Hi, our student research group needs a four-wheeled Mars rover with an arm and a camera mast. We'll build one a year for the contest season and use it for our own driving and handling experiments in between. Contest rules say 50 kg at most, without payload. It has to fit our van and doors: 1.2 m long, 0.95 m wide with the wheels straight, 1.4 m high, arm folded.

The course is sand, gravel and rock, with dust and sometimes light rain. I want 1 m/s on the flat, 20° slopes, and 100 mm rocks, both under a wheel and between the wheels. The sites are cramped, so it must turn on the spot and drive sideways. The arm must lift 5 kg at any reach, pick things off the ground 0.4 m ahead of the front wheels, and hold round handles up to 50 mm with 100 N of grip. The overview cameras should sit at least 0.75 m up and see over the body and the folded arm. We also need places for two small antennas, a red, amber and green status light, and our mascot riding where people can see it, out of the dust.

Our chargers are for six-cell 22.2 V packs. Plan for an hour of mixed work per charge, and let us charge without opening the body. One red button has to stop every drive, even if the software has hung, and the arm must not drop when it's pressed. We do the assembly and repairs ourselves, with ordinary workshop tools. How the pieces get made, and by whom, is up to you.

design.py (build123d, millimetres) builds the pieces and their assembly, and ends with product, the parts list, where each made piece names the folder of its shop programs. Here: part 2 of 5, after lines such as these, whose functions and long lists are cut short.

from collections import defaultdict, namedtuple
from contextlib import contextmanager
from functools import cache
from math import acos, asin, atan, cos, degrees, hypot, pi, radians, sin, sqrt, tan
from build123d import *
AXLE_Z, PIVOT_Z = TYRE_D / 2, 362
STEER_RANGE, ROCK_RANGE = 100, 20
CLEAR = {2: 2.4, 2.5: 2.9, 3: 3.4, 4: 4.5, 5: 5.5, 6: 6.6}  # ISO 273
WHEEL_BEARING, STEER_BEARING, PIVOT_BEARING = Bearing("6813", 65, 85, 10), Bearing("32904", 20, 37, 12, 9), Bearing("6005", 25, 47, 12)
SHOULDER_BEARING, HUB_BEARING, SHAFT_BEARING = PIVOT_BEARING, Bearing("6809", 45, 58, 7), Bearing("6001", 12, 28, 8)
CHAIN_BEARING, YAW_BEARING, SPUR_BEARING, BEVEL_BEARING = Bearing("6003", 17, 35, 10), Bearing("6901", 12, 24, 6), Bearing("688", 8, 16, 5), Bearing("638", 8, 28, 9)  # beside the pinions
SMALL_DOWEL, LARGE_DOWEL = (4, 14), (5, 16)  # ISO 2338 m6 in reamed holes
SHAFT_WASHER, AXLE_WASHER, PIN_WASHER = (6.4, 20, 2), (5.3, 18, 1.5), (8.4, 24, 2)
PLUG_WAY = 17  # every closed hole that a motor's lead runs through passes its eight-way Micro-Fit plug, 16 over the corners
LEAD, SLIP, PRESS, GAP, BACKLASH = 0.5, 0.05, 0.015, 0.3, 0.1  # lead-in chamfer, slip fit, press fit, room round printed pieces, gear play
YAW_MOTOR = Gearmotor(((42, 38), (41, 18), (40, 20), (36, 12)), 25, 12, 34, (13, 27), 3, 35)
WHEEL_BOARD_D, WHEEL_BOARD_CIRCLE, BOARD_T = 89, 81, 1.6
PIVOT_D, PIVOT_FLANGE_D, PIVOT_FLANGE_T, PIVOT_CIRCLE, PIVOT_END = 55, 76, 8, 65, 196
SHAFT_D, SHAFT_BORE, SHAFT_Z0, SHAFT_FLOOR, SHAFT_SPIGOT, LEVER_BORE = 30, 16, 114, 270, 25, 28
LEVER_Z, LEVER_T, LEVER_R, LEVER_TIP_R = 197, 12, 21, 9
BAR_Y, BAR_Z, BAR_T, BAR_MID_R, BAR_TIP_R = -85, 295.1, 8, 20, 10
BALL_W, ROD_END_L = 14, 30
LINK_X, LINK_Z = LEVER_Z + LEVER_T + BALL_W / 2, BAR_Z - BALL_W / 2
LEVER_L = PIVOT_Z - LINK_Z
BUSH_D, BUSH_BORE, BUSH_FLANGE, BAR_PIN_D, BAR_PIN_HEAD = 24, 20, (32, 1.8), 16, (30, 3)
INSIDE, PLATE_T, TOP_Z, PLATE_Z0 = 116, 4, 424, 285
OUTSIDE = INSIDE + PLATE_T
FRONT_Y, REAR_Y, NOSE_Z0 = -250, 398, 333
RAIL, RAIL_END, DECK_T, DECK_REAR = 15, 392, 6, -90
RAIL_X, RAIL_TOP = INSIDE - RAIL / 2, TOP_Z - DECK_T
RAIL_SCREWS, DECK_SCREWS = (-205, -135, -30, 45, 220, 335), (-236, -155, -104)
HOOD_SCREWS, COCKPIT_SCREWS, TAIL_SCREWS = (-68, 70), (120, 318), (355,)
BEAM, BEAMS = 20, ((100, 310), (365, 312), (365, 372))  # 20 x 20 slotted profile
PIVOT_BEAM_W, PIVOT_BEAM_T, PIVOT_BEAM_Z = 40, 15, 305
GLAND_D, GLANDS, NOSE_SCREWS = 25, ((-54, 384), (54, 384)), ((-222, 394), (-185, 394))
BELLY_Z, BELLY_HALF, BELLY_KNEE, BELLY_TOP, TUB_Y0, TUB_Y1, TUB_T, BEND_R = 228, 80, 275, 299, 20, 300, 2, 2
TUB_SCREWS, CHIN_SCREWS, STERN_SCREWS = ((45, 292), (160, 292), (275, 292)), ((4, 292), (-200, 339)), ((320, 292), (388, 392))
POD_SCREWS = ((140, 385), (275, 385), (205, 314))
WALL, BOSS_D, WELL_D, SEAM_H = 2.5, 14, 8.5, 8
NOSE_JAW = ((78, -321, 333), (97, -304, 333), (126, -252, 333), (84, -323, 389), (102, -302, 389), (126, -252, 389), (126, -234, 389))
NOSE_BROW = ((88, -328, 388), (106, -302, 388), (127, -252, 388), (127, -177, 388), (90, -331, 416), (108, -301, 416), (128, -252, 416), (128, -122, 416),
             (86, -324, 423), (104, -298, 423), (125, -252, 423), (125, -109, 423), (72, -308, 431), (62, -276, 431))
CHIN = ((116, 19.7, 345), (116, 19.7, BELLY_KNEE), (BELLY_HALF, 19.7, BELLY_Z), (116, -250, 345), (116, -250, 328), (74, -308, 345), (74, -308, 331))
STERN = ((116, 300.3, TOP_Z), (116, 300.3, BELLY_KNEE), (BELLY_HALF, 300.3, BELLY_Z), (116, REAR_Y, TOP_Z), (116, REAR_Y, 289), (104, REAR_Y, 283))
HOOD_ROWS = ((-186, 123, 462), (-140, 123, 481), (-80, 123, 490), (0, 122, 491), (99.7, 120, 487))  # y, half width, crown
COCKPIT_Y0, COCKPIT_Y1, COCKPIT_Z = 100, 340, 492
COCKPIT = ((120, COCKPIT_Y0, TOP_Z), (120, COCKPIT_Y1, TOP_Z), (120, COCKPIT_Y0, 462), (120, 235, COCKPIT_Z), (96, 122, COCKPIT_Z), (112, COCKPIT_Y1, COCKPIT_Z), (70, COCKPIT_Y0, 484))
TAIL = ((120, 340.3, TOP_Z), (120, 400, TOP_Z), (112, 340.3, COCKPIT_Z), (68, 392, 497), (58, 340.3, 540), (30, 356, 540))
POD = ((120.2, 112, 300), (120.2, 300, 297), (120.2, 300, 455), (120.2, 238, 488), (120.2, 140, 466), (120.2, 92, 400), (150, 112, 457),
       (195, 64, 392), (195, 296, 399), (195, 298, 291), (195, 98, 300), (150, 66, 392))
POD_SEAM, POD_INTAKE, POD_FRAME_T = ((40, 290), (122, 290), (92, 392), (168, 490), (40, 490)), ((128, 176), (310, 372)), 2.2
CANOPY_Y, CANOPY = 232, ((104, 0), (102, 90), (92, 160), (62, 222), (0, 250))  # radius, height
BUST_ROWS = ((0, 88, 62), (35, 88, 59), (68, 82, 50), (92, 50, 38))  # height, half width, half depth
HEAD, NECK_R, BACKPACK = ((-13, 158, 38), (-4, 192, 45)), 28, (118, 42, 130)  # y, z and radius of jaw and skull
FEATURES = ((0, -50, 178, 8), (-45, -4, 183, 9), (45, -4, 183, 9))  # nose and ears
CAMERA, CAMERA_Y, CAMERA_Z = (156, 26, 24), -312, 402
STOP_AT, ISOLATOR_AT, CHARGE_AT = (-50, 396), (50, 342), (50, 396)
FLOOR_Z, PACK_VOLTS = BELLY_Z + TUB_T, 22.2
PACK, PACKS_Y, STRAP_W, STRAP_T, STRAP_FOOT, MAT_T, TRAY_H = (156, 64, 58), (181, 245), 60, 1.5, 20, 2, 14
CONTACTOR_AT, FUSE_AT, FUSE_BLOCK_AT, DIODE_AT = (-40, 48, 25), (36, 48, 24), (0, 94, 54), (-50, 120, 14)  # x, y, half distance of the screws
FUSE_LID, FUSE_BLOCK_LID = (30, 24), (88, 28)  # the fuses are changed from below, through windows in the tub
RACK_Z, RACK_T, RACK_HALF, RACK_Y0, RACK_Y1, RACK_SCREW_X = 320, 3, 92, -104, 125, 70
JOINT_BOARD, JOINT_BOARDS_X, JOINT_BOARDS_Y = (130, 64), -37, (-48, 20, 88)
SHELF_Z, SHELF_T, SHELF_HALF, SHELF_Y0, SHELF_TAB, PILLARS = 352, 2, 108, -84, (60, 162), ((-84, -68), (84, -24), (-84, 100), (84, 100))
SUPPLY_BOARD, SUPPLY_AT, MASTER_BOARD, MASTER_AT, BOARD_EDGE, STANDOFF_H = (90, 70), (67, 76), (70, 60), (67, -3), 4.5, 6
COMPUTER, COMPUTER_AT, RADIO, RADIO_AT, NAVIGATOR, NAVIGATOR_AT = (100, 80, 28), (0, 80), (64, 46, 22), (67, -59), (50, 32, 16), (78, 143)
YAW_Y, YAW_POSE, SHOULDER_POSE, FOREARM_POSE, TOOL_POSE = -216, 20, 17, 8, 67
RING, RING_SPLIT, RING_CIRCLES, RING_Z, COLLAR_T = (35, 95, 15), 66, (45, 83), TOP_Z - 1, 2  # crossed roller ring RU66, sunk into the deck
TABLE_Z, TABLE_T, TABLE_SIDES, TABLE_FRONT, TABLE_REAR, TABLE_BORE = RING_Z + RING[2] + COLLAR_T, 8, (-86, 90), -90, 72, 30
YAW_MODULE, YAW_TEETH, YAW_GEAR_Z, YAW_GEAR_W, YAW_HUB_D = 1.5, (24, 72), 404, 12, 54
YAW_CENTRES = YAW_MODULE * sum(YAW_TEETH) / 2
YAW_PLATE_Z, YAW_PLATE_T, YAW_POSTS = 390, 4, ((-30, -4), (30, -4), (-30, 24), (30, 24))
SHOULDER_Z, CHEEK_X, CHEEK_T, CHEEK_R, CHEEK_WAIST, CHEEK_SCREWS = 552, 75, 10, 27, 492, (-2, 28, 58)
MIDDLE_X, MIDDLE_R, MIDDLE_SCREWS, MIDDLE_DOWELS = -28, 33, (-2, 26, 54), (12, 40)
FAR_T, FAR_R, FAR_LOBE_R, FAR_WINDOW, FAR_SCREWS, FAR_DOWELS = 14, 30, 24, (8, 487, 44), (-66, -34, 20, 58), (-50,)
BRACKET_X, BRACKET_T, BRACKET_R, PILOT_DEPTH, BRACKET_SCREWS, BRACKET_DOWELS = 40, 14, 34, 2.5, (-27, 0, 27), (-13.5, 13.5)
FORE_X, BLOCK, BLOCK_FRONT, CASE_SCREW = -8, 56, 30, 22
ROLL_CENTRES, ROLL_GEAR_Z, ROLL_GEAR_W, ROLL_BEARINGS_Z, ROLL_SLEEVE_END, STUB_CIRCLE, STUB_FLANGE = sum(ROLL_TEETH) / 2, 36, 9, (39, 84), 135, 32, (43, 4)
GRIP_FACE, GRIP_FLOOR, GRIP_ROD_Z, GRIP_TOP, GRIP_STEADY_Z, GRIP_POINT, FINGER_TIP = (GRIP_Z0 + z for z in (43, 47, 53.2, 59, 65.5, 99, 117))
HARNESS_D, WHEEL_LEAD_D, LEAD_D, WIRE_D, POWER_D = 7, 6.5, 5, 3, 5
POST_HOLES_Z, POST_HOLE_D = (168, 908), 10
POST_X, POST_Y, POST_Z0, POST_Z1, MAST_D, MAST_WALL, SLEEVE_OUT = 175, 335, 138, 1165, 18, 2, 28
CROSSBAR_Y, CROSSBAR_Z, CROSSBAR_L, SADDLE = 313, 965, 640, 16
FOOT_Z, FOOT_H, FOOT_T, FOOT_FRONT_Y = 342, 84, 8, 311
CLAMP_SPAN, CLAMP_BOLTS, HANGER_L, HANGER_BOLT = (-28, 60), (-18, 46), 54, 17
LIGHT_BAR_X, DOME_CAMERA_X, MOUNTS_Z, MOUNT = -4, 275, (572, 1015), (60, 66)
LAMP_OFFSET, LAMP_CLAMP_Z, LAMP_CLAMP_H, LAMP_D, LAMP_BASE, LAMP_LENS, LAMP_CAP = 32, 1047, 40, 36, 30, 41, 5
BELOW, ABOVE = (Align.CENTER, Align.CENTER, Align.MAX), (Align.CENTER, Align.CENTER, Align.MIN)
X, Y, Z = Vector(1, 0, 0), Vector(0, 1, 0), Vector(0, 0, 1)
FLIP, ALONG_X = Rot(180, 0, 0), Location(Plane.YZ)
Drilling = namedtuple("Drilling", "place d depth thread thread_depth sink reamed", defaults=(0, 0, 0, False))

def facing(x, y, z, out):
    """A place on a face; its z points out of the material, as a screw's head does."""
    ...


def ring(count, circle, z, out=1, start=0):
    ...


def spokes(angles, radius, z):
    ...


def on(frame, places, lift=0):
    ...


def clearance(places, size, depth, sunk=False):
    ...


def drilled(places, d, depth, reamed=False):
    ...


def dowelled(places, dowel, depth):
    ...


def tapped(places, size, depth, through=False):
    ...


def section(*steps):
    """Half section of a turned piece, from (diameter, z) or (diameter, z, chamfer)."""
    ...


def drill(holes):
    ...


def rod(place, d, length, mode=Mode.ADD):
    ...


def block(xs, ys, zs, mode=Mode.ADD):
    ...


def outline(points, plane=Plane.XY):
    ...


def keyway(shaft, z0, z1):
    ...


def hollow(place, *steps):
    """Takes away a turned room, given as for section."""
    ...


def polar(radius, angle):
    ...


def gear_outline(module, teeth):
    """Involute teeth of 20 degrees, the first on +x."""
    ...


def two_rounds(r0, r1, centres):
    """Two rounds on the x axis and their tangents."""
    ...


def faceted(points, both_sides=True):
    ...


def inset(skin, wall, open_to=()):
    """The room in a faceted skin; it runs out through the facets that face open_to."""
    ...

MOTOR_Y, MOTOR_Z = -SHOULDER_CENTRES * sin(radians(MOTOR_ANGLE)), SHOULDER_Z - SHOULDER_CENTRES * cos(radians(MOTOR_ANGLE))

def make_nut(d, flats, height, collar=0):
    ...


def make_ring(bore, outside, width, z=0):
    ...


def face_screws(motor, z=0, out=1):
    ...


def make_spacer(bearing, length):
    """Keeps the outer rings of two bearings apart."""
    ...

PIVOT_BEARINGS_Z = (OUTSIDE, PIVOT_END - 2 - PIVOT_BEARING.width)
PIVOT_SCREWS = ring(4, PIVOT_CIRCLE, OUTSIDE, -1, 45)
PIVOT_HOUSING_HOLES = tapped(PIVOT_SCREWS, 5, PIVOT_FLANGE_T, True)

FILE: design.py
@cache
def make_pivot_housing():
    seat, ledge, flange = PIVOT_BEARING.outside - PRESS, PIVOT_BEARING.outside - 6, OUTSIDE + PIVOT_FLANGE_T
    with BuildPart() as housing:
        revolve(section((seat, OUTSIDE, LEAD), (PIVOT_FLANGE_D, OUTSIDE, LEAD), (PIVOT_FLANGE_D, flange, LEAD), (PIVOT_D - 2, flange), (PIVOT_D - 2, PIVOT_END, 1),
                        (ledge, PIVOT_END), (ledge, PIVOT_END - 2), (seat, PIVOT_END - 2)), Axis.Z)
        drill(PIVOT_HOUSING_HOLES)
    return housing.part


def make_pivot_spacer():
    return make_spacer(PIVOT_BEARING, PIVOT_BEARINGS_Z[1] - OUTSIDE - PIVOT_BEARING.width)


LEVER_HOLES = drilled([facing(LEVER_R, 0, LEVER_T / 2, X)], 6.1, 2 * LEVER_R + 0.5) + tapped([Pos(0, -LEVER_L, LEVER_T)], 6, LEVER_T, True)


@cache
def make_lever():
    with BuildPart() as lever:
        with BuildSketch() as side:
            Polygon((-LEVER_R, LEVER_R), (-LEVER_R, -10), (-LEVER_TIP_R, -LEVER_L - LEVER_TIP_R), (LEVER_TIP_R, -LEVER_L - LEVER_TIP_R), (LEVER_R, -10), (LEVER_R, LEVER_R), align=None)
            fillet(side.vertices().group_by(Axis.Y)[-1], 12)
            fillet(side.vertices().group_by(Axis.Y)[0], 7)
            Circle(LEVER_BORE / 2, mode=Mode.SUBTRACT)
        extrude(amount=LEVER_T)
        chamfer(lever.faces().sort_by(Axis.Z)[-1].inner_wires()[0].edges(), LEAD)
        drill(LEVER_HOLES)
    return lever.part


BAR_HOLES = drilled([Pos(0, 0, BAR_T)], BUSH_D, BAR_T + 2, True) + drilled([Pos(s * LINK_X, 0, BAR_T) for s in (-1, 1)], 6.1, BAR_T + 0.5)


@cache
def make_differential_bar():
    with BuildPart() as bar:
        with BuildSketch():
            with PolarLocations(0, 2):
                add(two_rounds(BAR_MID_R, BAR_TIP_R, LINK_X))
        extrude(amount=BAR_T)
        drill(BAR_HOLES)
    return bar.part


@cache
def make_bar_bush():
    """Pressing it in closes the bore, so the reamer goes through once more."""
    top = BAR_T + BUSH_FLANGE[1]
    with BuildPart() as bush:
        revolve(section((BUSH_BORE, 0, 0.3), (BUSH_D + 0.05, 0, LEAD), (BUSH_D + 0.05, BAR_T), (BUSH_FLANGE[0], BAR_T), (BUSH_FLANGE[0], top), (BUSH_BORE, top, 0.3)), Axis.Z)
    return bush.part


BAR_PIN_TOP = PIVOT_BEAM_Z + PIVOT_BEAM_T - LEAD
BAR_PIN_HOLES = tapped([Pos(0, 0, BAR_PIN_TOP)], 8, 15)


@cache
def make_bar_pin():
    """It carries the body's pitching moment: its shank fills the beam's reamed bore, and a screw draws its shoulder up."""
    (head, thick), journal, shank, under = BAR_PIN_HEAD, BUSH_BORE - SLIP, BAR_PIN_D - 0.02, BAR_Z - 0.1
    with BuildPart() as pin:
        revolve(section((0, under - thick), (head, under - thick, LEAD), (head, under), (journal, under), (journal, PIVOT_BEAM_Z, 0.3), (shank, PIVOT_BEAM_Z),
                        (shank, BAR_PIN_TOP, LEAD), (0, BAR_PIN_TOP)), Axis.Z)
        drill(BAR_PIN_HOLES)
    return pin.part


ROD_END_THREAD = tapped([facing(ROD_END_L, 0, 0, X)], 6, 14)


@cache
def make_rod_end():
    with BuildPart() as eye:
        Cylinder(10, 6.8)
        rod(facing(9, 0, 0, X), 10, ROD_END_L - 9)
        Sphere(6.4, mode=Mode.SUBTRACT)
        drill(ROD_END_THREAD)
    return eye.part


@cache
def make_rod_end_ball():
    with BuildPart() as ball:
        Sphere(6.35)
        Cylinder(4.2, BALL_W)
        Cylinder(3, BALL_W, mode=Mode.SUBTRACT)
    return ball.part


def bar_swing(rock):
    """How far the bar turns, in radians, when a rocker swings its lever to the rear by rock degrees."""
    y, z, turn = LEVER_L * sin(radians(rock)), LEVER_L * (1 - cos(radians(rock))), 0
    for _ in range(5):
        turn = asin((y - sqrt(BAR_Y ** 2 - z ** 2 - (LINK_X * (1 - cos(turn))) ** 2) - BAR_Y) / LINK_X)
    return turn


@cache
def make_cable_tie(width, height, cables):
    """Round a bar and the cables, each (x, y, diameter), that lie on it."""
    top = max(y + d / 2 for _, y, d in cables) + 0.3
    left, right = min(x - d / 2 for x, _, d in cables) - 0.3, max(x + d / 2 for x, _, d in cables) + 0.3
    with BuildPart() as tie:
        with BuildSketch():
            inside = Polygon((-width / 2, -height / 2), (width / 2, -height / 2), (width / 2, height / 2), (right, top), (left, top), (-width / 2, height / 2), align=None)
            offset(amount=1)
            add(inside, mode=Mode.SUBTRACT)
        extrude(amount=2, both=True)
    return tie.part


@cache
def make_round_tie(d):
    """Round a tube and two leads that lie on its +x side."""
    with BuildPart() as tie:
        with BuildSketch():
            for grow, mode in ((1, Mode.ADD), (0, Mode.SUBTRACT)):
                add(two_rounds(d / 2 + grow, LEAD_D + 0.5 + grow, (d + LEAD_D) / 2), mode=mode)
        extrude(amount=2, both=True)
    return tie.part


# ======== Frame ========

def on_side(spots, side, x=OUTSIDE, out=1):
    return [facing(side * x, y, z, X * side * out) for y, z in spots]


def on_rails(ys, z=RAIL_TOP, sides=(-1, 1)):
    return [Pos(s * RAIL_X, y, z) for s in sides for y in ys]


RAIL_SPOTS = [(y, RAIL_TOP - RAIL / 2) for y in RAIL_SCREWS]
PIVOT_BEAM_SPOTS = [(BAR_Y + s * 13, PIVOT_BEAM_Z + PIVOT_BEAM_T / 2) for s in (-1, 1)]
FOOT_SPOTS = [(FOOT_FRONT_Y, z) for _, z in BEAMS[1:]]
SIDE_PLATE_HOLES = tapped([Pos(y, z, PLATE_T) for y, z in (*NOSE_SCREWS, *FOOT_SPOTS)], 4, PLATE_T, True)


def bar_window():
    """From and to, along y: the window whose ends stop the differential bar."""
    lean, ends = asin((BAR_MID_R - BAR_TIP_R) / LINK_X), []
    for way in (-1, 1):
        turn = max(abs(bar_swing(a)) for a in (-ROCK_RANGE, ROCK_RANGE)) - lean
        ends.append(BAR_Y + way * round(BAR_MID_R / cos(turn) + OUTSIDE * tan(turn), 1))
    return ends


@cache
def make_side_plate():
    """Drawn flat: x is the rover's y, y its height."""
    front, rear = bar_window()
    with BuildPart() as plate:
        with BuildSketch() as flat:
            Polygon((FRONT_Y, TOP_Z), (FRONT_Y, NOSE_Z0), (-165, NOSE_Z0), (-126, PLATE_Z0), (REAR_Y, PLATE_Z0), (REAR_Y, TOP_Z), align=None)
            fillet(flat.vertices(), 2)
            for circle, spots in ((CLEAR[6], PIVOT_BEAM_SPOTS), (CLEAR[5], (*RAIL_SPOTS, *BEAMS)), (CLEAR[4], (*TUB_SCREWS, *CHIN_SCREWS, *STERN_SCREWS, *POD_SCREWS)), (GLAND_D + GAP, GLANDS),
                                  (PIVOT_BEARING.outside - 6, [(0, PIVOT_Z)]), (CLEAR[5], [(p.position.X, PIVOT_Z + p.position.Y) for p in PIVOT_SCREWS])):
                with Locations(*spots):
                    Circle(circle / 2, mode=Mode.SUBTRACT)
            with Locations((BAR_Y, BAR_Z + BAR_T / 2)):
                RectangleRounded(rear - front, BAR_T + 4, 1, mode=Mode.SUBTRACT)
            with Locations((-218, 361)):
                RectangleRounded(36, 9, 2, mode=Mode.SUBTRACT)
            with Locations((163, 350), (240, 350)):  # cooling air from the pods
                RectangleRounded(64, 50, 10, mode=Mode.SUBTRACT)
        extrude(amount=PLATE_T)
        drill(SIDE_PLATE_HOLES)
    return plate.part


RAIL_HOLES = (tapped([facing(RAIL / 2, y, 0, X) for y in RAIL_SCREWS], 5, RAIL, True) + tapped([Pos(0, y, RAIL / 2) for y in DECK_SCREWS], 5, RAIL, True)
              + tapped([Pos(0, y, RAIL / 2) for y in HOOD_SCREWS + COCKPIT_SCREWS + TAIL_SCREWS], 4, RAIL, True))


@cache
def make_deck_rail():
    with BuildPart() as rail:
        block((-RAIL / 2, RAIL / 2), (FRONT_Y, RAIL_END), (-RAIL / 2, RAIL / 2))
        drill(RAIL_HOLES)
    return rail.part


BEAM_SLOT = ((10, -3), (8.2, -3), (8.2, -5.5), (6.6, -5.5), (4, -2.9), (4, 2.9), (6.6, 5.5), (8.2, 5.5), (8.2, 3), (10, 3))  # slot 6
BEAM_OUTLINE = [(a * c - b * s, a * s + b * c) for c, s in ((1, 0), (0, 1), (-1, 0), (0, -1)) for a, b in ((10, -9), *BEAM_SLOT, (10, 9))]
BEAM_HOLES = tapped([facing(s * INSIDE, 0, 0, X * s) for s in (-1, 1)], 5, 15)


@cache
def make_cross_beam():
    with BuildPart() as beam:
        with BuildSketch(Plane.YZ):
            Polygon(*BEAM_OUTLINE, align=None)
            Circle(BEAM_HOLES[0].d / 2, mode=Mode.SUBTRACT)
        extrude(amount=INSIDE, both=True)
        drill(BEAM_HOLES)
    return beam.part


@cache
def make_slot_nut():
    with BuildPart() as nut:
        extrude(outline([(-5.3, -1.8), (-5.3, -3.3), (-3, -5.6), (3, -5.6), (5.3, -3.3), (5.3, -1.8)], Plane.YZ), amount=5, both=True)
        rod(FLIP, 4, 6, Mode.SUBTRACT)
    return nut.part


PIVOT_BEAM_HOLES = (tapped([facing(s * INSIDE, y - BAR_Y, PIVOT_BEAM_T / 2, X * s) for s in (-1, 1) for y, _ in PIVOT_BEAM_SPOTS], 6, 14)
                    + drilled([Pos(0, 0, PIVOT_BEAM_T)], BAR_PIN_D, PIVOT_BEAM_T + 2, True) + tapped([Pos(s * RACK_SCREW_X, 0, PIVOT_BEAM_T) for s in (-1, 1)], 4, PIVOT_BEAM_T, True))


@cache
def make_pivot_beam():
    with BuildPart() as beam:
        Box(2 * INSIDE, PIVOT_BEAM_W, PIVOT_BEAM_T, align=ABOVE)
        drill(PIVOT_BEAM_HOLES)
    return beam.part


def bent_strip(corners, thickness, radius, plane):
    """The section of a sheet whose right-hand face runs through corners and turns either way at each."""
    points = [Vector(c) for c in corners]
    runs = [(b - a).normalized() for a, b in zip(points, points[1:])]
    lefts = [Z.cross(r) for r in runs]
    shifts = [lefts[0], *((a + b) / (1 + a.dot(b)) for a, b in zip(lefts, lefts[1:])), lefts[-1]]
    inner = [p + s * thickness for p, s in zip(points, shifts)]
    face = Face(Wire.make_polygon(points + inner[::-1]))
    for k in range(1, len(points) - 1):
        left = runs[k - 1].cross(runs[k]).Z > 0
        for corner, r in ((points[k], radius + thickness * left), (inner[k], radius + thickness * (not left))):
            face = face.fillet_2d(r, [face.vertices().sort_by_distance(corner)[0]])
    return plane * face


TUB_SECTION = ((-INSIDE, BELLY_TOP), (-INSIDE, BELLY_KNEE), (-BELLY_HALF, BELLY_Z), (BELLY_HALF, BELLY_Z), (INSIDE, BELLY_KNEE), (INSIDE, BELLY_TOP))
STRAP_Y0, STRAP_Y1, PACK_TOP = PACKS_Y[0] - PACK[1] / 2 - 2, PACKS_Y[1] + PACK[1] / 2 + 2, FLOOR_Z + MAT_T + PACK[2]
STRAP_SPOTS = [(0, STRAP_Y0 - 13), (0, STRAP_Y1 + 13)]
FLOOR_SPOTS = [(x + s * half, y) for x, y, half in (CONTACTOR_AT, FUSE_AT, FUSE_BLOCK_AT, DIODE_AT) for s in (-1, 1)]
TUB_WINDOWS = [(Vector(x, y, BELLY_Z), (w + 2, l + 2, 4)) for (x, y, _), (w, l) in ((FUSE_AT, FUSE_LID), (FUSE_BLOCK_AT, FUSE_BLOCK_LID))]
CLINCH_D = 5.4
TUB_NUTS = [Pos(x, y, BELLY_Z) for x, y in STRAP_SPOTS + FLOOR_SPOTS] + [p for s in (-1, 1) for p in on_side(TUB_SCREWS, s, INSIDE, -1)]


@cache
def make_belly_tub():
    with BuildPart() as tub:
        extrude(bent_strip(TUB_SECTION, TUB_T, BEND_R, Plane.XZ.offset(-TUB_Y0)), amount=TUB_Y1 - TUB_Y0, dir=Y)
        for place in TUB_NUTS:
            rod(place, CLINCH_D, TUB_T, Mode.SUBTRACT)
        for centre, size in TUB_WINDOWS:
            with BuildSketch(Plane(centre)):
                RectangleRounded(*size)
            extrude(amount=TUB_T, mode=Mode.SUBTRACT)
    return tub.part


STRAP_SECTION = ((STRAP_Y0 - STRAP_FOOT, FLOOR_Z), (STRAP_Y0, FLOOR_Z), (STRAP_Y0, PACK_TOP + MAT_T), (STRAP_Y1, PACK_TOP + MAT_T), (STRAP_Y1, FLOOR_Z), (STRAP_Y1 + STRAP_FOOT, FLOOR_Z))


@cache
def make_battery_strap():
    with BuildPart() as strap:
        extrude(bent_strip(STRAP_SECTION, STRAP_T, STRAP_T, Plane.YZ), amount=STRAP_W / 2, both=True)
        for x, y in STRAP_SPOTS:
            rod(Pos(x, y, FLOOR_Z), CLEAR[4], STRAP_T, Mode.SUBTRACT)
    return strap.part


@cache
def make_battery_tray():
    """Its ends lean with the tub's sides."""
    foot = PACK[0] / 2
    brim = foot + TRAY_H * (INSIDE - BELLY_HALF) / (BELLY_KNEE - BELLY_Z)
    with BuildPart() as tray:
        extrude(outline([(-foot, 0), (foot, 0), (brim, TRAY_H), (-brim, TRAY_H)], Plane.XZ), amount=(STRAP_Y1 - STRAP_Y0) / 2 - GAP, both=True)
        with BuildSketch(Plane.XY.offset(MAT_T)):
            Rectangle(PACK[0] + GAP, 2 * PACK[1] + GAP)
        extrude(amount=TRAY_H, mode=Mode.SUBTRACT)
    return tray.part


@cache
def make_strap_pad():
    with BuildPart() as pad:
        with BuildSketch():
            RectangleRounded(STRAP_W, 2 * PACK[1], 4)
        extrude(amount=MAT_T)
    return pad.part


DECK_TONGUE = ((-INSIDE, FRONT_Y), (-62, FRONT_Y), (-40, -272), (40, -272), (62, FRONT_Y), (INSIDE, FRONT_Y))
RING_SCREWS = on(Pos(0, YAW_Y), ring(8, RING_CIRCLES[1], RING_Z, 1, 22.5))
YAW_POST_SPOTS = [(x, YAW_Y + YAW_CENTRES + y) for x, y in YAW_POSTS]
DECK_HOLES = clearance(on_rails(DECK_SCREWS, TOP_Z), 5, DECK_T, True) + tapped(RING_SCREWS + [Pos(x, y, TOP_Z) for x, y in YAW_POST_SPOTS], 4, DECK_T, True)


def feet(x, ys):
    """Under the turntable, where a plate stands on it."""
    return [facing(x, y, TABLE_Z, -Z) for y in ys]


TURRET, YAW_DRIVE = Pos(0, YAW_Y) * Rot(0, 0, -YAW_POSE), Pos(0, YAW_Y + YAW_CENTRES)
NEAR_FEET, FAR_FEET = feet(-CHEEK_X - CHEEK_T / 2, CHEEK_SCREWS), feet(CHEEK_X + FAR_T / 2, FAR_SCREWS)


@cache
def make_deck_blank():
    with BuildPart() as blank:
        with BuildSketch(Plane.XY.offset(RAIL_TOP)) as flat:
            Polygon(*DECK_TONGUE, (INSIDE, DECK_REAR), (-INSIDE, DECK_REAR), align=None)
            fillet(flat.vertices(), 2)
            with Locations((0, YAW_Y)):
                Circle(RING_SPLIT / 2 + 2, mode=Mode.SUBTRACT)
            with Locations((-68, -139), (68, -139)):
                RectangleRounded(48, 66, 10, mode=Mode.SUBTRACT)
            with Locations(*((p.position.X, p.position.Y) for p in on(TURRET, NEAR_FEET[:1] + FAR_FEET[2:]))):  # the driver's way to the cheeks' screws
                Circle(6.5, mode=Mode.SUBTRACT)
        extrude(amount=DECK_T)
    return blank.part


@cache
def make_deck():
    """The seats of the roller ring and of the pinion's bearing set the yaw gears' centres."""
    with BuildPart() as deck:
        add(make_deck_blank())
        rod(Pos(0, YAW_Y, RING_Z), RING[1], DECK_T, Mode.SUBTRACT)
        seat = YAW_BEARING.outside - PRESS
        hollow(YAW_DRIVE, (seat, RAIL_TOP), (seat, TOP_Z - LEAD), (seat + 2 * LEAD, TOP_Z))
        drill(DECK_HOLES)
    return deck.part


# ======== Covers ========

NOSE_STANCE, HOOD_STANCE = Rot(0, 90, 0) * Rot(33, 0, 0), Rot(90, 0, 0) * Rot(0, 45, 0)


def stood_up(part, stance):
    """The widest covers stand on end in the printer, from corner to corner."""
    with BuildPart() as turned:
        add(stance * part)
    return turned.part


def seam_flange(skin, open_to):
    """Where the two halves of a cover are glued together."""
    add((skin - inset(skin, SEAM_H, open_to)) & Solid.make_box(2 * WALL, 2000, 2000, Plane((-WALL, -1000, 0))))


def half_of(cover, side):  # too wide for the printer in one
    with BuildPart() as half:
        add(cover)
        split(bisect_by=Plane.YZ, keep=Keep.TOP if side > 0 else Keep.BOTTOM)
    return half.part


CAMERA_SCREWS = [facing(x, CAMERA_Y + 4, CAMERA_Z, Y) for x in (-38, 38)]


@cache
def make_nose():
    front, side = NOSE_JAW[0][1], OUTSIDE + 0.2
    room = lambda y, half: [(side, 0), (-side, 0), (-side, FRONT_Y - GAP), (-half, y), (half, y), (side, FRONT_Y - GAP)]
    with BuildPart() as nose:
        add(faceted(NOSE_JAW))
        add(faceted(NOSE_BROW))
        extrude(outline(room(-304, 84), Plane.XY.offset(NOSE_Z0)), amount=TOP_Z - 3 - NOSE_Z0, dir=Z, mode=Mode.SUBTRACT)
        extrude(outline(room(front + 7, 72), Plane.XY.offset(NOSE_Z0 + 3)), amount=48, dir=Z, mode=Mode.SUBTRACT)
        block((-70, 70), (CAMERA_Y + 4, -300), (NOSE_Z0 + 3, TOP_Z - 3), Mode.SUBTRACT)
        tongue = [(x + 4.2 * (1 if x > 0 else -1), y - GAP) for x, y in DECK_TONGUE]
        extrude(outline([*tongue, (side, 0), (-side, 0)], Plane.XY.offset(RAIL_TOP - 1)), amount=20, dir=Z, mode=Mode.SUBTRACT)
        block((-123.2, 123.2), (-212, 0), (RAIL_SPOTS[0][1] - 5.2, RAIL_SPOTS[0][1] + 5.2), Mode.SUBTRACT)  # clears the rail screws
        with BuildSketch(Plane.XZ.offset(-CAMERA_Y)):
            with Locations((0, CAMERA_Z)):
                RectangleRounded(CAMERA[0] + 2 * GAP, CAMERA[2] + 2 * GAP, 8)
        extrude(amount=30, mode=Mode.SUBTRACT)
        with BuildSketch(Plane.XZ.offset(-front - 3)):  # sunk front panel with its raised field
            with Locations((0, 361)):
                Rectangle(130, 36)
            Polygon((-54, 348), (46, 348), (46, 366), (-36, 366), align=None, mode=Mode.SUBTRACT)
        extrude(amount=10, mode=Mode.SUBTRACT)
        block((50, 60), (front, front + 5), (348, 376), Mode.SUBTRACT)  # upright slot beside the field
        for place in CAMERA_SCREWS:
            rod(place * Pos(0, 0, -5), CLEAR[4], 6, Mode.SUBTRACT)
        rod(facing(58, CAMERA_Y - 1, CAMERA_Z, Y), 10, 12, Mode.SUBTRACT)
        rod(facing(80, -284, 366, X), 9, 50, Mode.SUBTRACT)
        for place in [p for s in (-1, 1) for p in on_side(NOSE_SCREWS, s)]:
            rod(place, CLEAR[4], 10, Mode.SUBTRACT)
            rod(place * Pos(0, 0, 3.5), WELL_D, 10, Mode.SUBTRACT)
    return stood_up(nose.part, NOSE_STANCE)


def screw_bosses(spots):
    """Bosses for tapping screws that come through the side plates."""
    for place in [p for s in (-1, 1) for p in on_side(spots, s, INSIDE, -1)]:
        rod(place, 9, 11)
        rod(place, 2.9, 11, Mode.SUBTRACT)


@cache
def make_chin():
    skin = faceted(CHIN)
    edge = [(30, BELLY_TOP), (-50, BELLY_TOP), (-50, BAR_Z - 6), (-122, BAR_Z - 6), (-122, 345), (FRONT_Y + 1, 345), (FRONT_Y + 1, NOSE_Z0 - GAP), (-320, NOSE_Z0 - GAP), (-320, 360), (30, 360)]
    with BuildPart() as chin:
        add(skin)
        add(inset(skin, WALL, (Y, Z)), mode=Mode.SUBTRACT)
        seam_flange(skin, (Y, Z))
        extrude(outline(edge, Plane.YZ), amount=OUTSIDE, both=True, mode=Mode.SUBTRACT)
        screw_bosses(CHIN_SCREWS)
        rod(Pos(50, -262, 300), 9, 30, Mode.SUBTRACT)
    return chin.part


def make_left_chin():
    return half_of(make_chin(), 1)


def make_right_chin():
    return half_of(make_chin(), -1)


@cache
def make_stern():
    skin = faceted(STERN)
    with BuildPart() as stern:
        add(skin)
        add(inset(skin, 3, (-Y, Z)), mode=Mode.SUBTRACT)
        block((-OUTSIDE, OUTSIDE), (TUB_Y1, 382), (BELLY_TOP, TOP_Z), Mode.SUBTRACT)
        block((-OUTSIDE, OUTSIDE), (TUB_Y1, REAR_Y - 3), (RAIL_TOP - RAIL - LEAD, TOP_Z), Mode.SUBTRACT)
        screw_bosses(STERN_SCREWS)
        for x, z in (STOP_AT, ISOLATOR_AT, CHARGE_AT):
            rod(facing(x, REAR_Y, z, -Y), 22.4, 3, Mode.SUBTRACT)  # IEC 60947-5-1 panel hole
        with BuildSketch(Plane.XZ.offset(-REAR_Y)):  # air outlets
            with Locations((-45, 342)):
                with GridLocations(0, 9, 1, 4):
                    SlotOverall(70, 4)
        extrude(amount=3, mode=Mode.SUBTRACT)
        for place in MAST_LEADS:
            rod(place, 12, 60, Mode.SUBTRACT)
    return stern.part


MAST_LEADS = [Pos(s * 62, 330, 220) for s in (-1, 1)]


def screw_wells(ys, skin):
    """Feet on the deck rails, with a well for each screw."""
    for place in on_rails(ys):
        add(skin & (place * Solid.make_cylinder(BOSS_D / 2, 150)))
        rod(place, BOSS_D, DECK_T)
        rod(place, CLEAR[4], 5, Mode.SUBTRACT)
        rod(place * Pos(0, 0, 4), WELL_D, 150, Mode.SUBTRACT)


def hood_skin(wall):
    """Lofted through its rows; a crease runs along each shoulder."""
    sections = []
    for k, (y, half, crown) in enumerate(HOOD_ROWS):
        half, crown, foot = half - wall, crown - wall, TOP_Z - bool(wall)
        y += bool(wall) * ((k == len(HOOD_ROWS) - 1) - (k == 0))
        knee, eaves = TOP_Z + 0.5 * (crown - TOP_Z), crown - 5
        edges = [Edge.make_line((-half, y, foot), (half, y, foot)), Edge.make_three_point_arc((half - 38, y, eaves), (0, y, crown), (38 - half, y, eaves))]
        for s in (-1, 1):
            edges += [Edge.make_three_point_arc((s * half, y, foot), (s * (half - 1.5), y, (foot + knee) / 2), (s * (half - 5), y, knee)),
                      Edge.make_three_point_arc((s * (half - 5), y, knee), (s * (half - 19), y, (knee + eaves) / 2 + 3), (s * (half - 38), y, eaves))]
        sections.append(Wire(edges))
    return Solid.make_loft(sections)


TURRET_ROOM = 134
GRIPPER_BAY = (120, 42)  # where the folded gripper rests, behind the turret: its distance and radius


@cache
def make_hood():
    rooms = ((TURRET * Pos(0, 0, RAIL_TOP), TURRET_ROOM), (TURRET * Pos(FORE_X, GRIPPER_BAY[0], RAIL_TOP), GRIPPER_BAY[1]))
    with BuildPart() as hood:
        add(hood_skin(0))
        add(hood_skin(WALL) - [place * Solid.make_cylinder(radius + WALL, 100) for place, radius in rooms], mode=Mode.SUBTRACT)
        for place, radius in rooms:
            rod(place, 2 * radius, 100, Mode.SUBTRACT)
        screw_wells(HOOD_SCREWS, hood_skin(WALL / 2))
    return stood_up(hood.part, HOOD_STANCE)


BUST_SCREWS = on(Pos(0, CANOPY_Y), [facing(x, y, COCKPIT_Z - 3, -Z) for x, y in ((-62, -12), (62, -12), (-30, 38), (30, 38))])


@cache
def make_cockpit():
    skin, centre = faceted(COCKPIT), Pos(0, CANOPY_Y, COCKPIT_Z)
    with BuildPart() as cockpit:
        add(skin)
        add(inset(skin, 3, (-Z,)), mode=Mode.SUBTRACT)
        seam_flange(skin, (-Z,))
        screw_wells(COCKPIT_SCREWS, inset(skin, 1, (-Z,)))
        add(centre * make_ring(2 * (CANOPY[0][0] + GAP), 2 * (CANOPY[0][0] + 3.5), 7, -1))
        for place in BUST_SCREWS:
            rod(place * FLIP, 4, 3, Mode.SUBTRACT)
        for y in (COCKPIT_Y0, COCKPIT_Y1):  # lets the air through
            block((-90, 90), (y - 10, y + 10), (TOP_Z, 458), Mode.SUBTRACT)
    return cockpit.part


def make_left_cockpit():
    return half_of(make_cockpit(), 1)


def make_right_cockpit():
    return half_of(make_cockpit(), -1)


@cache
def make_tail():
    skin = faceted(TAIL)
    with BuildPart() as tail:
        add(skin)
        add(inset(skin, WALL, (-Z,)), mode=Mode.SUBTRACT)
        screw_wells(TAIL_SCREWS, inset(skin, 1, (-Z,)))
    return tail.part


def pod_skin(grow=0, open_to=()):
    return inset(faceted(POD, False), -grow, open_to)


def air_intake():
    block(POD_INTAKE[0], (50, 118), POD_INTAKE[1], Mode.SUBTRACT)


@cache
def make_left_pod():
    with BuildPart() as pod:
        add(pod_skin())
        add(pod_skin(-WALL, (-X,)), mode=Mode.SUBTRACT)
        air_intake()
        for place in on_side(POD_SCREWS, 1, POD[0][0]):
            add(pod_skin(-1, (-X,)) & (place * Solid.make_cylinder(5.5, 90)))
            rod(place, 5, 10, Mode.SUBTRACT)
    return pod.part


@cache
def make_left_pod_frame():
    with BuildPart() as frame:
        add(pod_skin(POD_FRAME_T + 0.1) & Solid.extrude(outline(POD_SEAM, Plane.YZ.offset(100)), X * 120))
        add(pod_skin(0.1), mode=Mode.SUBTRACT)
        block((100, POD[0][0]), (0, 200), (280, 500), Mode.SUBTRACT)
        air_intake()
    return frame.part


@cache
def make_right_pod():
    with BuildPart() as pod:
        mirror(make_left_pod(), Plane.YZ)
    return pod.part


@cache
def make_right_pod_frame():
    with BuildPart() as frame:
        mirror(make_left_pod_frame(), Plane.YZ)
    return frame.part


@cache
def make_canopy():
    with BuildPart() as canopy:
        for wall, mode in ((0, Mode.ADD), (2, Mode.SUBTRACT)):
            with BuildSketch(Plane.XZ):
                with BuildLine():
                    points = [(r - wall * (r > 0) * (1 if h < 200 else 0.6), h - wall * (h > 200)) for r, h in CANOPY]
                    Spline(*points, tangents=((0, 1), (-1, 0)))
                    Polyline(points[-1], (0, 0), points[0])
                make_face()
            revolve(axis=Axis.Z, mode=mode)
    return canopy.part


def bust_skin(wall):
    """Chest, neck, jaw, skull and backpack."""
    chest = Solid.make_loft([Plane.XY.offset(z - (wall > 0)) * Wire.make_ellipse(w - wall, d - wall) for z, w, d in BUST_ROWS])
    pack = Pos(0, 37, 112) * Solid.make_box(*(size := [v - 2 * wall for v in BACKPACK]), Plane([-v / 2 for v in size]))
    return [chest, Pos(0, -6, 60) * Solid.make_cylinder(NECK_R - wall, 90), *(Pos(0, y, z) * Solid.make_sphere(r - wall) for y, z, r in HEAD), pack.fillet(15 - wall, pack.edges())]


@cache
def make_bust():  # the team's mascot in a space suit
    with BuildPart() as bust:
        for form in bust_skin(0):
            add(form)
        add([Pos(x, y, z) * Solid.make_sphere(r) for x, y, z, r in FEATURES])
        add(Pos(0, -4, 88) * Rot(14, 0, 0) * Solid.make_torus(52, 8))
        add([Pos(s * 72, -2, 84) * Rot(0, s * 74, 0) * Solid.make_torus(36, 5.5) for s in (-1, 1)])
        add([Pos(s * 17, -51, 196) * Solid.make_sphere(9) for s in (-1, 1)], mode=Mode.SUBTRACT)
        for form in bust_skin(WALL):
            add(form, mode=Mode.SUBTRACT)
        add(Solid.extrude(Face(Wire.make_ellipse(87, 61), [Wire.make_ellipse(52, 32)]), Z * 3))
        for place in BUST_SCREWS:
            foot = Pos(place.position.X, place.position.Y - CANOPY_Y)
            rod(foot, 9, 11)
            rod(foot, 2.9, 11, Mode.SUBTRACT)
    return bust.part


# ======== Electrics ========

def board_screws(size, z=0):
    """At the corners, and midway along a joint board."""
    return [Pos(a * (size[0] / 2 - BOARD_EDGE), b * (size[1] / 2 - BOARD_EDGE), z) for a in ((-1, 0, 1) if size == JOINT_BOARD else (-1, 1)) for b in (-1, 1)]


RACK_SCREWS = [Pos(s * RACK_SCREW_X, y, RACK_Z + RACK_T) for y in (BAR_Y, BEAMS[0][0]) for s in (-1, 1)]

BOARD_Z = SHELF_Z + SHELF_T + STANDOFF_H
JOINT_BOARDS = [Pos(JOINT_BOARDS_X, y, BOARD_Z) for y in JOINT_BOARDS_Y]
SUPPLY, MASTER = Pos(*SUPPLY_AT, BOARD_Z) * Rot(0, 0, -90), Pos(*MASTER_AT, BOARD_Z)


@cache
def make_board_rack():
    with BuildPart() as rack:
        with BuildSketch(Plane.XY.offset(RACK_Z)):
            with Locations((0, (RACK_Y0 + RACK_Y1) / 2)):
                RectangleRounded(2 * RACK_HALF, RACK_Y1 - RACK_Y0, 6)
            with Locations((0, 19)):
                RectangleRounded(140, 138, 10, mode=Mode.SUBTRACT)
            with Locations((0, BAR_Y)):
                Circle(PIN_WASHER[1] / 2 + 1, mode=Mode.SUBTRACT)
        extrude(amount=RACK_T)
        for x, y in PILLARS:
            rod(Pos(x, y, RACK_Z), 11, SHELF_Z - RACK_Z)
            rod(Pos(x, y, SHELF_Z) * FLIP, 2.9, 14, Mode.SUBTRACT)
        for place in RACK_SCREWS:
            rod(place * FLIP, CLEAR[4], RACK_T, Mode.SUBTRACT)
    return rack.part


# All boards lie on top of the shelf, open to a hand once the hood is off. The computer hangs under it, its sockets to the rear.
SHELF_BOARDS = (*(("Joint board", JOINT_BOARD, place) for place in JOINT_BOARDS), ("Supply board", SUPPLY_BOARD, SUPPLY), ("Master board", MASTER_BOARD, MASTER))
SHELF_BOXES = (("Computer", COMPUTER, Pos(*COMPUTER_AT, SHELF_Z) * FLIP), ("Radio", RADIO, Pos(*RADIO_AT, SHELF_Z + SHELF_T)), ("Navigation unit", NAVIGATOR, Pos(*NAVIGATOR_AT, SHELF_Z + SHELF_T)))
STANDOFF_D = 4.2


def box_screws(size):
    return [facing(s * (size[0] / 2 - 10), 0, 0, -Z) for s in (-1, 1)]


@cache
def make_shelf():
    (width, end), half = SHELF_TAB, SHELF_HALF
    with BuildPart() as shelf:
        with BuildSketch() as flat:
            Polygon((-half, SHELF_Y0), (half, SHELF_Y0), (half, end), (half - width, end), (half - width, RACK_Y1), (-half, RACK_Y1), align=None)
            fillet(flat.vertices(), 6)
            for d, places in ((4, [Pos(*p) for p in PILLARS]), (STANDOFF_D, [p for _, size, at in SHELF_BOARDS for p in on(at, board_screws(size))]),
                              (CLEAR[3], [p for _, size, at in SHELF_BOXES for p in on(at, box_screws(size))])):
                with Locations(*((p.position.X, p.position.Y) for p in places)):
                    Circle(d / 2, mode=Mode.SUBTRACT)
            with Locations((-70, -48), (-14, -48), (-70, 20), (-14, 14), (67, -3)):  # air rises through these
                RectangleRounded(40, 26, 6, mode=Mode.SUBTRACT)
        extrude(amount=SHELF_T)
    return shelf.part


@cache
def make_board(size):
    with BuildPart() as board:
        with BuildSketch():
            RectangleRounded(*size, 3)
            with Locations(*board_screws(size)):
                Circle(1.6, mode=Mode.SUBTRACT)
        extrude(amount=BOARD_T)
    return board.part


def make_joint_board():
    return make_board(JOINT_BOARD)


def make_supply_board():
    return make_board(SUPPLY_BOARD)


def make_master_board():
    return make_board(MASTER_BOARD)


@cache
def make_case(size, screwed=True):
    """A bought box that stands on z = 0."""
    with BuildPart() as case:
        Box(*size, align=ABOVE)
        fillet(case.edges().filter_by(Axis.Z), 4)
        if screwed:
            drill(tapped(box_screws(size), 3, 7))
    return case.part


@cache
def make_flanged(half, width, length, height, lid=None):
    """A contactor, diode or fuse box on a foot with two holes; a fuse box opens downward."""
    with BuildPart() as part:
        with BuildSketch():
            RectangleRounded(2 * half + 11, width, 5)
            with Locations((-half, 0), (half, 0)):
                Circle(CLEAR[4] / 2, mode=Mode.SUBTRACT)
        extrude(amount=4)
        Box(length, width, height, align=ABOVE)
        with Locations((-length / 4, 0, height), (length / 4, 0, height)):
            Cylinder(3, 6, align=ABOVE)
        if lid:  # the blade fuses, ISO 8820-3, lie behind it
            with BuildSketch():
                RectangleRounded(*lid, 3)
            extrude(amount=-TUB_T - 1)
            Box(lid[0] / 2, 3, TUB_T + 4, align=BELOW)
    return part.part


@cache
def make_charge_socket():
    with BuildPart() as socket:
        revolve(section((0, -22), (18, -22), (18, -14), (22, -14), (22, 0), (29, 0), (29, 3, LEAD), (22, 3), (22, 11, LEAD), (17, 11), (17, 1), (0, 1)), Axis.Z)
        block((-1, 1), (7, 9), (1, 11))
        with Locations((-3.5, 0, 1), (3.5, 0, 1)):
            Cylinder(1.5, 10, align=BELOW, mode=Mode.SUBTRACT)
    return socket.part


@cache
def make_stop_button():
    with BuildPart() as button:
        revolve(section((0, -42), (20, -42), (20, -14), (22, -14), (22, 0), (29, 0), (29, 7, 1), (18, 7), (18, 14), (40, 14, 1), (40, 24, 4), (0, 26)), Axis.Z)
    return button.part


@cache
def make_isolator():
    with BuildPart() as switch:
        revolve(section((0, -19), (44, -19, 2), (44, -3), (22, -3), (22, 14), (14, 14), (14, 20), (0, 20)), Axis.Z)
        block((-10, 10), (-2.5, 2.5), (20, 34))
    return switch.part


@cache
def make_gland():
    with BuildPart() as gland:
        revolve(section((PLUG_WAY + 1, -10), (GLAND_D, -10), (GLAND_D, 0), (26, 0), (26, 7), (30, 7), (30, 24, 3), (PLUG_WAY + 1, 24)), Axis.Z)
        add(make_nut(PLUG_WAY + 1, 29, 4))
    return gland.part


@cache
def make_stereo_camera():
    """Its back is at z = 0, the lenses look along -z."""
    with BuildPart() as camera:
        with BuildSketch():
            RectangleRounded(CAMERA[0], CAMERA[2], 8)
        extrude(amount=-CAMERA[1])
        for x, d in ((-58, 14), (-30, 8), (4, 16), (40, 8), (60, 14)):
            rod(Pos(x, 0, -CAMERA[1]), d, 1.5, Mode.SUBTRACT)
        drill(STEREO_THREADS)
    return camera.part


STEREO_THREADS = tapped([Pos(p.position.X, 0) for p in CAMERA_SCREWS], 4, 8)


# ======== Mast ========

@cache
def make_tube(d, wall, z0, z1):
    return make_ring(d - 2 * wall, d, z1 - z0, z0)


POST_HOLES = drilled(spokes((0, 180), MAST_D / 2, POST_HOLES_Z[0]) + spokes([0], MAST_D / 2, POST_HOLES_Z[1]), POST_HOLE_D, 4.6)


@cache
def make_post():
    with BuildPart() as post:
        add(make_tube(MAST_D, MAST_WALL, POST_Z0, POST_Z1))
        drill(POST_HOLES)
    return post.part


CROSSBAR_BOLTS = [s * (POST_X + x) for s in (-1, 1) for x in CLAMP_BOLTS] + [x + s * HANGER_BOLT for x in (LIGHT_BAR_X, DOME_CAMERA_X) for s in (-1, 1)]
CROSSBAR_HOLES = clearance([Pos(x, 0, MAST_D / 2) for x in CROSSBAR_BOLTS], 4, MAST_D)


@cache
def make_crossbar():
    with BuildPart() as bar:
        add(ALONG_X * make_tube(MAST_D, MAST_WALL, -CROSSBAR_L / 2, CROSSBAR_L / 2))
        drill(CROSSBAR_HOLES)
    return bar.part


EAR_X, EAR_W = 15, 13


def pinch_bolt(angle, z):
    return Rot(0, 0, angle) * facing(EAR_X + 2, EAR_W / 2, z, Y)


def slit_collar(z0, z1, angle, bolt_z, ear_h=16):
    """Bores the collar for a post and slits it toward angle, with ears for a screw and nut."""
    turn = Rot(0, 0, angle)
    add(turn * Solid.make_box(EAR_X, EAR_W, ear_h, Plane((MAST_D / 2, -EAR_W / 2, bolt_z - ear_h / 2))))
    add(turn * Solid.make_box(2 * EAR_X, 1.5, z1 - z0, Plane((0, -0.75, z0))), mode=Mode.SUBTRACT)
    rod(Pos(0, 0, z0), MAST_D + 0.1, z1 - z0, Mode.SUBTRACT)
    rod(pinch_bolt(angle, bolt_z) * FLIP, CLEAR[4], EAR_W, Mode.SUBTRACT)


FOOT_WALL_X, FOOT_BOLT_Z = OUTSIDE - POST_X, -13
FOOT_SCREWS = [facing(FOOT_WALL_X + FOOT_T, y - POST_Y, z - FOOT_Z, X) for y, z in (*BEAMS[1:], *FOOT_SPOTS)]


@cache
def make_left_mast_foot():
    with BuildPart() as foot:
        block((FOOT_WALL_X, FOOT_WALL_X + FOOT_T), (FOOT_FRONT_Y - POST_Y - 8, BEAMS[1][0] - POST_Y + 9), (-FOOT_H / 2, FOOT_H / 2))
        extrude(outline([(FOOT_WALL_X, -15), (0, -7), (0, 7), (FOOT_WALL_X, 19)]), amount=FOOT_H / 2 - 8, both=True)
        Cylinder(SLEEVE_OUT / 2, FOOT_H - 16)
        slit_collar(-FOOT_H / 2, FOOT_H / 2, 0, FOOT_BOLT_Z, 20)
        for place, size in zip(FOOT_SCREWS, (5, 5, 4, 4)):
            rod(place * FLIP, CLEAR[size], FOOT_T, Mode.SUBTRACT)
    return foot.part


@cache
def make_right_mast_foot():
    with BuildPart() as foot:
        mirror(make_left_mast_foot(), Plane.YZ)
    return foot.part


def saddle(x0, x1, y, bolts):
    """A sleeve on the crossbar, flat above and below for two screws."""
    with BuildSketch(Plane.YZ.offset(x0)) as end:
        with Locations((y, -2)):
            RectangleRounded(MAST_D + 7, 2 * SADDLE - 4, 7)
    extrude(end.sketch, amount=x1 - x0)
    rod(facing(x0, y, 0, X), MAST_D + GAP, x1 - x0, Mode.SUBTRACT)
    for x in bolts:
        rod(Pos(x, y, -SADDLE), CLEAR[4], 2 * SADDLE, Mode.SUBTRACT)


@cache
def make_left_cross_clamp():
    with BuildPart() as clamp:
        rod(Pos(0, 0, -SADDLE), SLEEVE_OUT, 2 * SADDLE)
        saddle(*CLAMP_SPAN, CROSSBAR_Y - POST_Y, CLAMP_BOLTS)
        slit_collar(-SADDLE, SADDLE, 90, 0)
    return clamp.part


@cache
def make_right_cross_clamp():
    with BuildPart() as clamp:
        mirror(make_left_cross_clamp(), Plane.YZ)
    return clamp.part


@cache
def make_hanger():
    with BuildPart() as hanger:
        saddle(-HANGER_L / 2, HANGER_L / 2, 0, (-HANGER_BOLT, HANGER_BOLT))
    return hanger.part


@cache
def make_antenna_mount():
    w, h = MOUNT
    with BuildPart() as mount:
        Cylinder(SLEEVE_OUT / 2, h)
        block((-w / 2, w / 2), (-16, -12), (-h / 2, h / 2))
        for s in (-1, 1):
            block((s * w / 2, s * (w / 2 - 3)), (-16, 4), (-h / 2, h / 2))
            for z in (-h / 2 + 10, h / 2 - 10):
                rod(facing(s * w / 2, -4, z, -X * s), CLEAR[4], 3, Mode.SUBTRACT)
        slit_collar(-h / 2, h / 2, 90, 0)
    return mount.part


LAMP_SLIT = 120


@cache
def make_lamp_clamp():
    with BuildPart() as clamp:
        rod(Pos(), SLEEVE_OUT, LAMP_CLAMP_H)
        rod(Pos(LAMP_OFFSET, 0), LAMP_D, LAMP_CLAMP_H)
        block((0, LAMP_OFFSET), (-8, 8), (0, LAMP_CLAMP_H))
        rod(Pos(LAMP_OFFSET, 0), 16.4, LAMP_CLAMP_H, Mode.SUBTRACT)
        slit_collar(0, LAMP_CLAMP_H, LAMP_SLIT, LAMP_CLAMP_H / 2)
    return clamp.part


LAMP_STEM = LAMP_CLAMP_H + 8


@cache
def make_lamp_base():
    with BuildPart() as base:
        revolve(section((0, -LAMP_STEM), (16, -LAMP_STEM), (16, 0), (LAMP_D - 2, 0, 1), (LAMP_D - 2, LAMP_BASE), (0, LAMP_BASE)), Axis.Z)
    return base.part


@cache
def make_lamp_stage(height):
    with BuildPart() as stage:
        revolve(section((0, 0), (LAMP_D - 2, 0, LEAD), (LAMP_D - 2, height, LEAD), (0, height)), Axis.Z)
    return stage.part


def hanging_threads(xs):
    return tapped([Pos(x, 0) for x in xs], 4, 9)


@cache
def make_box_camera():
    """Hangs from z = 0 under a cross clamp, and looks to the front."""
    with BuildPart() as camera:
        block((-42, 42), (-22, 8), (-30, 0))
        fillet(camera.edges().filter_by(Axis.Y), 3)
        for x in (-30, 0, 30):
            rod(facing(x, -22, -15, Y), 10, 1.5, Mode.SUBTRACT)
        drill(hanging_threads(BOX_CAMERA_BOLTS))
    return camera.part


BOX_CAMERA_BOLTS = [x - sum(CLAMP_BOLTS) / 2 for x in CLAMP_BOLTS]


@cache
def make_light_bar():
    with BuildPart() as lamp:
        block((-24, 24), (-8, 8), (-22, 0))
        block((-69, 69), (-16, 12), (-48, -21))
        with Locations(Plane.XZ.offset(16) * Pos(0, -34.5)):
            with GridLocations(21, 0, 6, 1):
                Cone(4, 9, 5, align=BELOW, mode=Mode.SUBTRACT)
        drill(hanging_threads((-HANGER_BOLT, HANGER_BOLT)))
    return lamp.part


@cache
def make_dome_camera():
    with BuildPart() as camera:
        with BuildSketch():
            with Locations((0, -12)):
                RectangleRounded(70, 66, 16)
        extrude(amount=-38)
        rod(Pos(0, -12, -74), 64, 36)
        add(Pos(0, -12, -74) * Solid.make_sphere(32))
        rod(facing(20, -44, -44, Z), 9, 58)
        rod(Pos(0, -12, -74) * facing(22, -18, 0, (0.77, -0.64, 0)), 22, 8, Mode.SUBTRACT)
        drill(hanging_threads((-HANGER_BOLT, HANGER_BOLT)))
    return camera.part


# ======== Arm: turret ========

TABLE_TOP = TABLE_Z + TABLE_T
TABLE_SCREWS, YAW_GEAR_SCREWS = ring(8, RING_CIRCLES[0], TABLE_TOP, 1, 22.5), ring(8, RING_CIRCLES[0], YAW_GEAR_Z + 5, -1, 22.5)
MIDDLE_FEET, MIDDLE_PINS = (feet(MIDDLE_X - CHEEK_T / 2, ys) for ys in (MIDDLE_SCREWS, MIDDLE_DOWELS))
BRACKET_FEET, BRACKET_PINS = (feet(BRACKET_X + BRACKET_T / 2, [MOTOR_Y + y for y in ys]) for ys in (BRACKET_SCREWS, BRACKET_DOWELS))
FAR_PINS = feet(CHEEK_X + FAR_T / 2, FAR_DOWELS)
TABLE_HOLES = (clearance(TABLE_SCREWS, 4, TABLE_T) + clearance(NEAR_FEET + MIDDLE_FEET + BRACKET_FEET + FAR_FEET, 5, TABLE_T, True)
               + dowelled(MIDDLE_PINS + BRACKET_PINS + FAR_PINS, LARGE_DOWEL, TABLE_T))
RING_THREADS = [Drilling(p, 4, RING[2], 4, RING[2]) for p in ring(8, RING_CIRCLES[0], RING[2], 1, 22.5)]


@cache
def make_roller_ring(outer):
    """RU66: both rings are flush; the inner one is tapped through, the outer one counterbored."""
    bore, outside, height = RING
    with BuildPart() as race:
        add(make_ring(RING_SPLIT + 0.2, outside, height) if outer else make_ring(bore, RING_SPLIT, height))
        for place in ring(8, RING_CIRCLES[outer], 0, 1, 22.5):
            rod(place, CLEAR[4] if outer else 4, height, Mode.SUBTRACT)
            if outer:
                rod(place * Pos(0, 0, height - 4.5), 8, 5, Mode.SUBTRACT)
    return race.part


COLLAR_HOLES = clearance(ring(8, RING_CIRCLES[0], TABLE_Z, 1, 22.5), 4, COLLAR_T)


@cache
def make_table_collar():
    """Centres the turntable on the inner ring, and holds it clear of the outer one."""
    pilot, flange, under = RING[0] - SLIP, RING_SPLIT - 8, TABLE_Z - COLLAR_T
    with BuildPart() as collar:
        revolve(section((TABLE_BORE, under - 5, LEAD), (pilot, under - 5, LEAD), (pilot, under), (flange, under), (flange, TABLE_Z), (pilot, TABLE_Z),
                        (pilot, TABLE_TOP, LEAD), (TABLE_BORE, TABLE_TOP, LEAD)), Axis.Z)
        drill(COLLAR_HOLES)
    return collar.part


@cache
def make_turntable():
    near, far = TABLE_SIDES
    with BuildPart() as table:
        with BuildSketch(Plane.XY.offset(TABLE_Z)) as flat:
            Polygon((near, TABLE_REAR), (near, -40), (-50, TABLE_FRONT), (64, TABLE_FRONT), (far, -78), (far, TABLE_REAR), align=None)
            fillet(flat.vertices(), 6)
            Circle(RING[0] / 2 + 0.1, mode=Mode.SUBTRACT)
            with Locations((16, 51), (-6, -56)):
                SlotOverall(70, 24, mode=Mode.SUBTRACT)
        extrude(amount=TABLE_T)
        drill(TABLE_HOLES)
    return table.part


YAW_GEAR_HOLES = clearance(YAW_GEAR_SCREWS, 4, RING_Z - YAW_GEAR_SCREWS[0].position.Z)


def gear_blank(module, teeth):
    return module * (teeth + 2)


def cut_teeth(module, teeth, z0, z1):
    rim = Face(Wire.make_circle(gear_blank(module, teeth)), [gear_outline(module, teeth).outer_wire()])
    extrude(Pos(0, 0, z0) * rim, amount=z1 - z0, dir=Z, mode=Mode.SUBTRACT)


@cache
def make_yaw_gear():
    tip, top, web = gear_blank(YAW_MODULE, YAW_TEETH[1]), YAW_GEAR_Z + YAW_GEAR_W, YAW_GEAR_SCREWS[0].position.Z
    rim = tip - 12 * YAW_MODULE
    with BuildPart() as gear:
        revolve(section((TABLE_BORE - 2, web, 1), (rim, web), (rim, YAW_GEAR_Z, LEAD), (tip, YAW_GEAR_Z), (tip, top), (YAW_HUB_D, top), (YAW_HUB_D, RING_Z, LEAD),
                        (RING[0] - SLIP, RING_Z), (RING[0] - SLIP, RING_Z + 4, LEAD), (TABLE_BORE - 2, RING_Z + 4, 1)), Axis.Z)
        cut_teeth(YAW_MODULE, YAW_TEETH[1], YAW_GEAR_Z, top)
        drill(YAW_GEAR_HOLES)
    return gear.part


def pinion(module, teeth, bore, z0, z1):
    revolve(section((bore, z0, 0.3), (gear_blank(module, teeth), z0), (gear_blank(module, teeth), z1), (bore, z1, 0.3)), Axis.Z)
    cut_teeth(module, teeth, z0, z1)
    keyway(bore, z0, z1)


YAW_PINION_Z, ROLL_PINION_Z, GRIP_PINION_Z = (YAW_GEAR_Z - 1, YAW_GEAR_Z + YAW_GEAR_W + 1), (ROLL_GEAR_Z, ROLL_GEAR_Z + ROLL_GEAR_W + 1), (GRIP_FLOOR + 2, GRIP_TOP - 1)


@cache
def make_yaw_pinion():
    with BuildPart() as gear:
        pinion(YAW_MODULE, YAW_TEETH[0], YAW_MOTOR.shaft, *YAW_PINION_Z)
    return gear.part


@cache
def make_yaw_plate():
    with BuildPart() as plate:
        with BuildSketch():
            with Locations((0, 3)):
                RectangleRounded(74, 56, 6)
            Circle(YAW_MOTOR.pilot / 2 + 0.1, mode=Mode.SUBTRACT)
            for size, spots in ((4, YAW_POSTS), (YAW_MOTOR.screw, [p.position for p in face_screws(YAW_MOTOR)])):
                with Locations(*spots):
                    Circle(CLEAR[size] / 2, mode=Mode.SUBTRACT)
        extrude(amount=YAW_PLATE_T)
    return plate.part


# Cheeks and bracket are drawn flat: x is the turret's y, y the height.
def foot_holes(thickness, screws, dowels=()):
    under = lambda places: [facing(p.position.Y, TABLE_TOP, thickness / 2, -Y) for p in places]
    return tapped(under(screws), 5, 13) + dowelled(under(dowels), LARGE_DOWEL, LARGE_DOWEL[1] - TABLE_T)


CABLE_POST, LEDGE = Pos(26, 501, CHEEK_T), 2.5
NEAR_CHEEK_HOLES = foot_holes(CHEEK_T, NEAR_FEET) + tapped([CABLE_POST], 4, CHEEK_T, True)
MIDDLE_CHEEK_HOLES, FAR_CHEEK_HOLES = foot_holes(CHEEK_T, MIDDLE_FEET, MIDDLE_PINS), foot_holes(FAR_T, FAR_FEET, FAR_PINS)


def bearing_seat(place, bearing):
    """A press seat along the place's z, with a ledge behind it."""
    d, bore = bearing.outside - PRESS, bearing.outside - 2 * LEDGE
    hollow(place, (d + 2 * LEAD, 0), (d, LEAD), (d, bearing.width), (bore, bearing.width), (bore, 2 * bearing.width))


def crown(radius, angle):
    return Vector(0, SHOULDER_Z) + polar(radius, radians(angle))


@cache
def make_near_cheek():
    """Carries the outer end of the elbow pinion's shaft."""
    with BuildPart() as plate:
        with BuildSketch() as side:
            with BuildLine():
                top = ThreePointArc(*(crown(CHEEK_R, a) for a in (195, 90, 20)))
                Polyline(top @ 1, (46, CHEEK_WAIST), (70, TABLE_TOP + 12), (70, TABLE_TOP), (-12, TABLE_TOP), (-12, CHEEK_WAIST), top @ 0)
            make_face()
            fillet([v for v in side.vertices() if round(v.Y) == CHEEK_WAIST], 20)
        extrude(amount=CHEEK_T)
        bearing_seat(Pos(0, SHOULDER_Z, CHEEK_T) * FLIP, SHAFT_BEARING)
        drill(NEAR_CHEEK_HOLES)
    return plate.part


@cache
def make_middle_cheek():
    """Carries the near end of the shoulder hub."""
    with BuildPart() as plate:
        with BuildSketch() as side:
            with BuildLine():
                top = ThreePointArc(*(crown(MIDDLE_R, a) for a in (205, 90, -40)))
                Polyline(top @ 1, (34, CHEEK_WAIST), (62, TABLE_TOP + 16), (62, TABLE_TOP), (-9, TABLE_TOP), (-9, CHEEK_WAIST), top @ 0)
            make_face()
            fillet([v for v in side.vertices() if round(v.Y) in (CHEEK_WAIST, round((top @ 1).Y))], 12)
        extrude(amount=CHEEK_T)
        bearing_seat(Pos(0, SHOULDER_Z, CHEEK_T) * FLIP, HUB_BEARING)
        drill(MIDDLE_CHEEK_HOLES)
    return plate.part
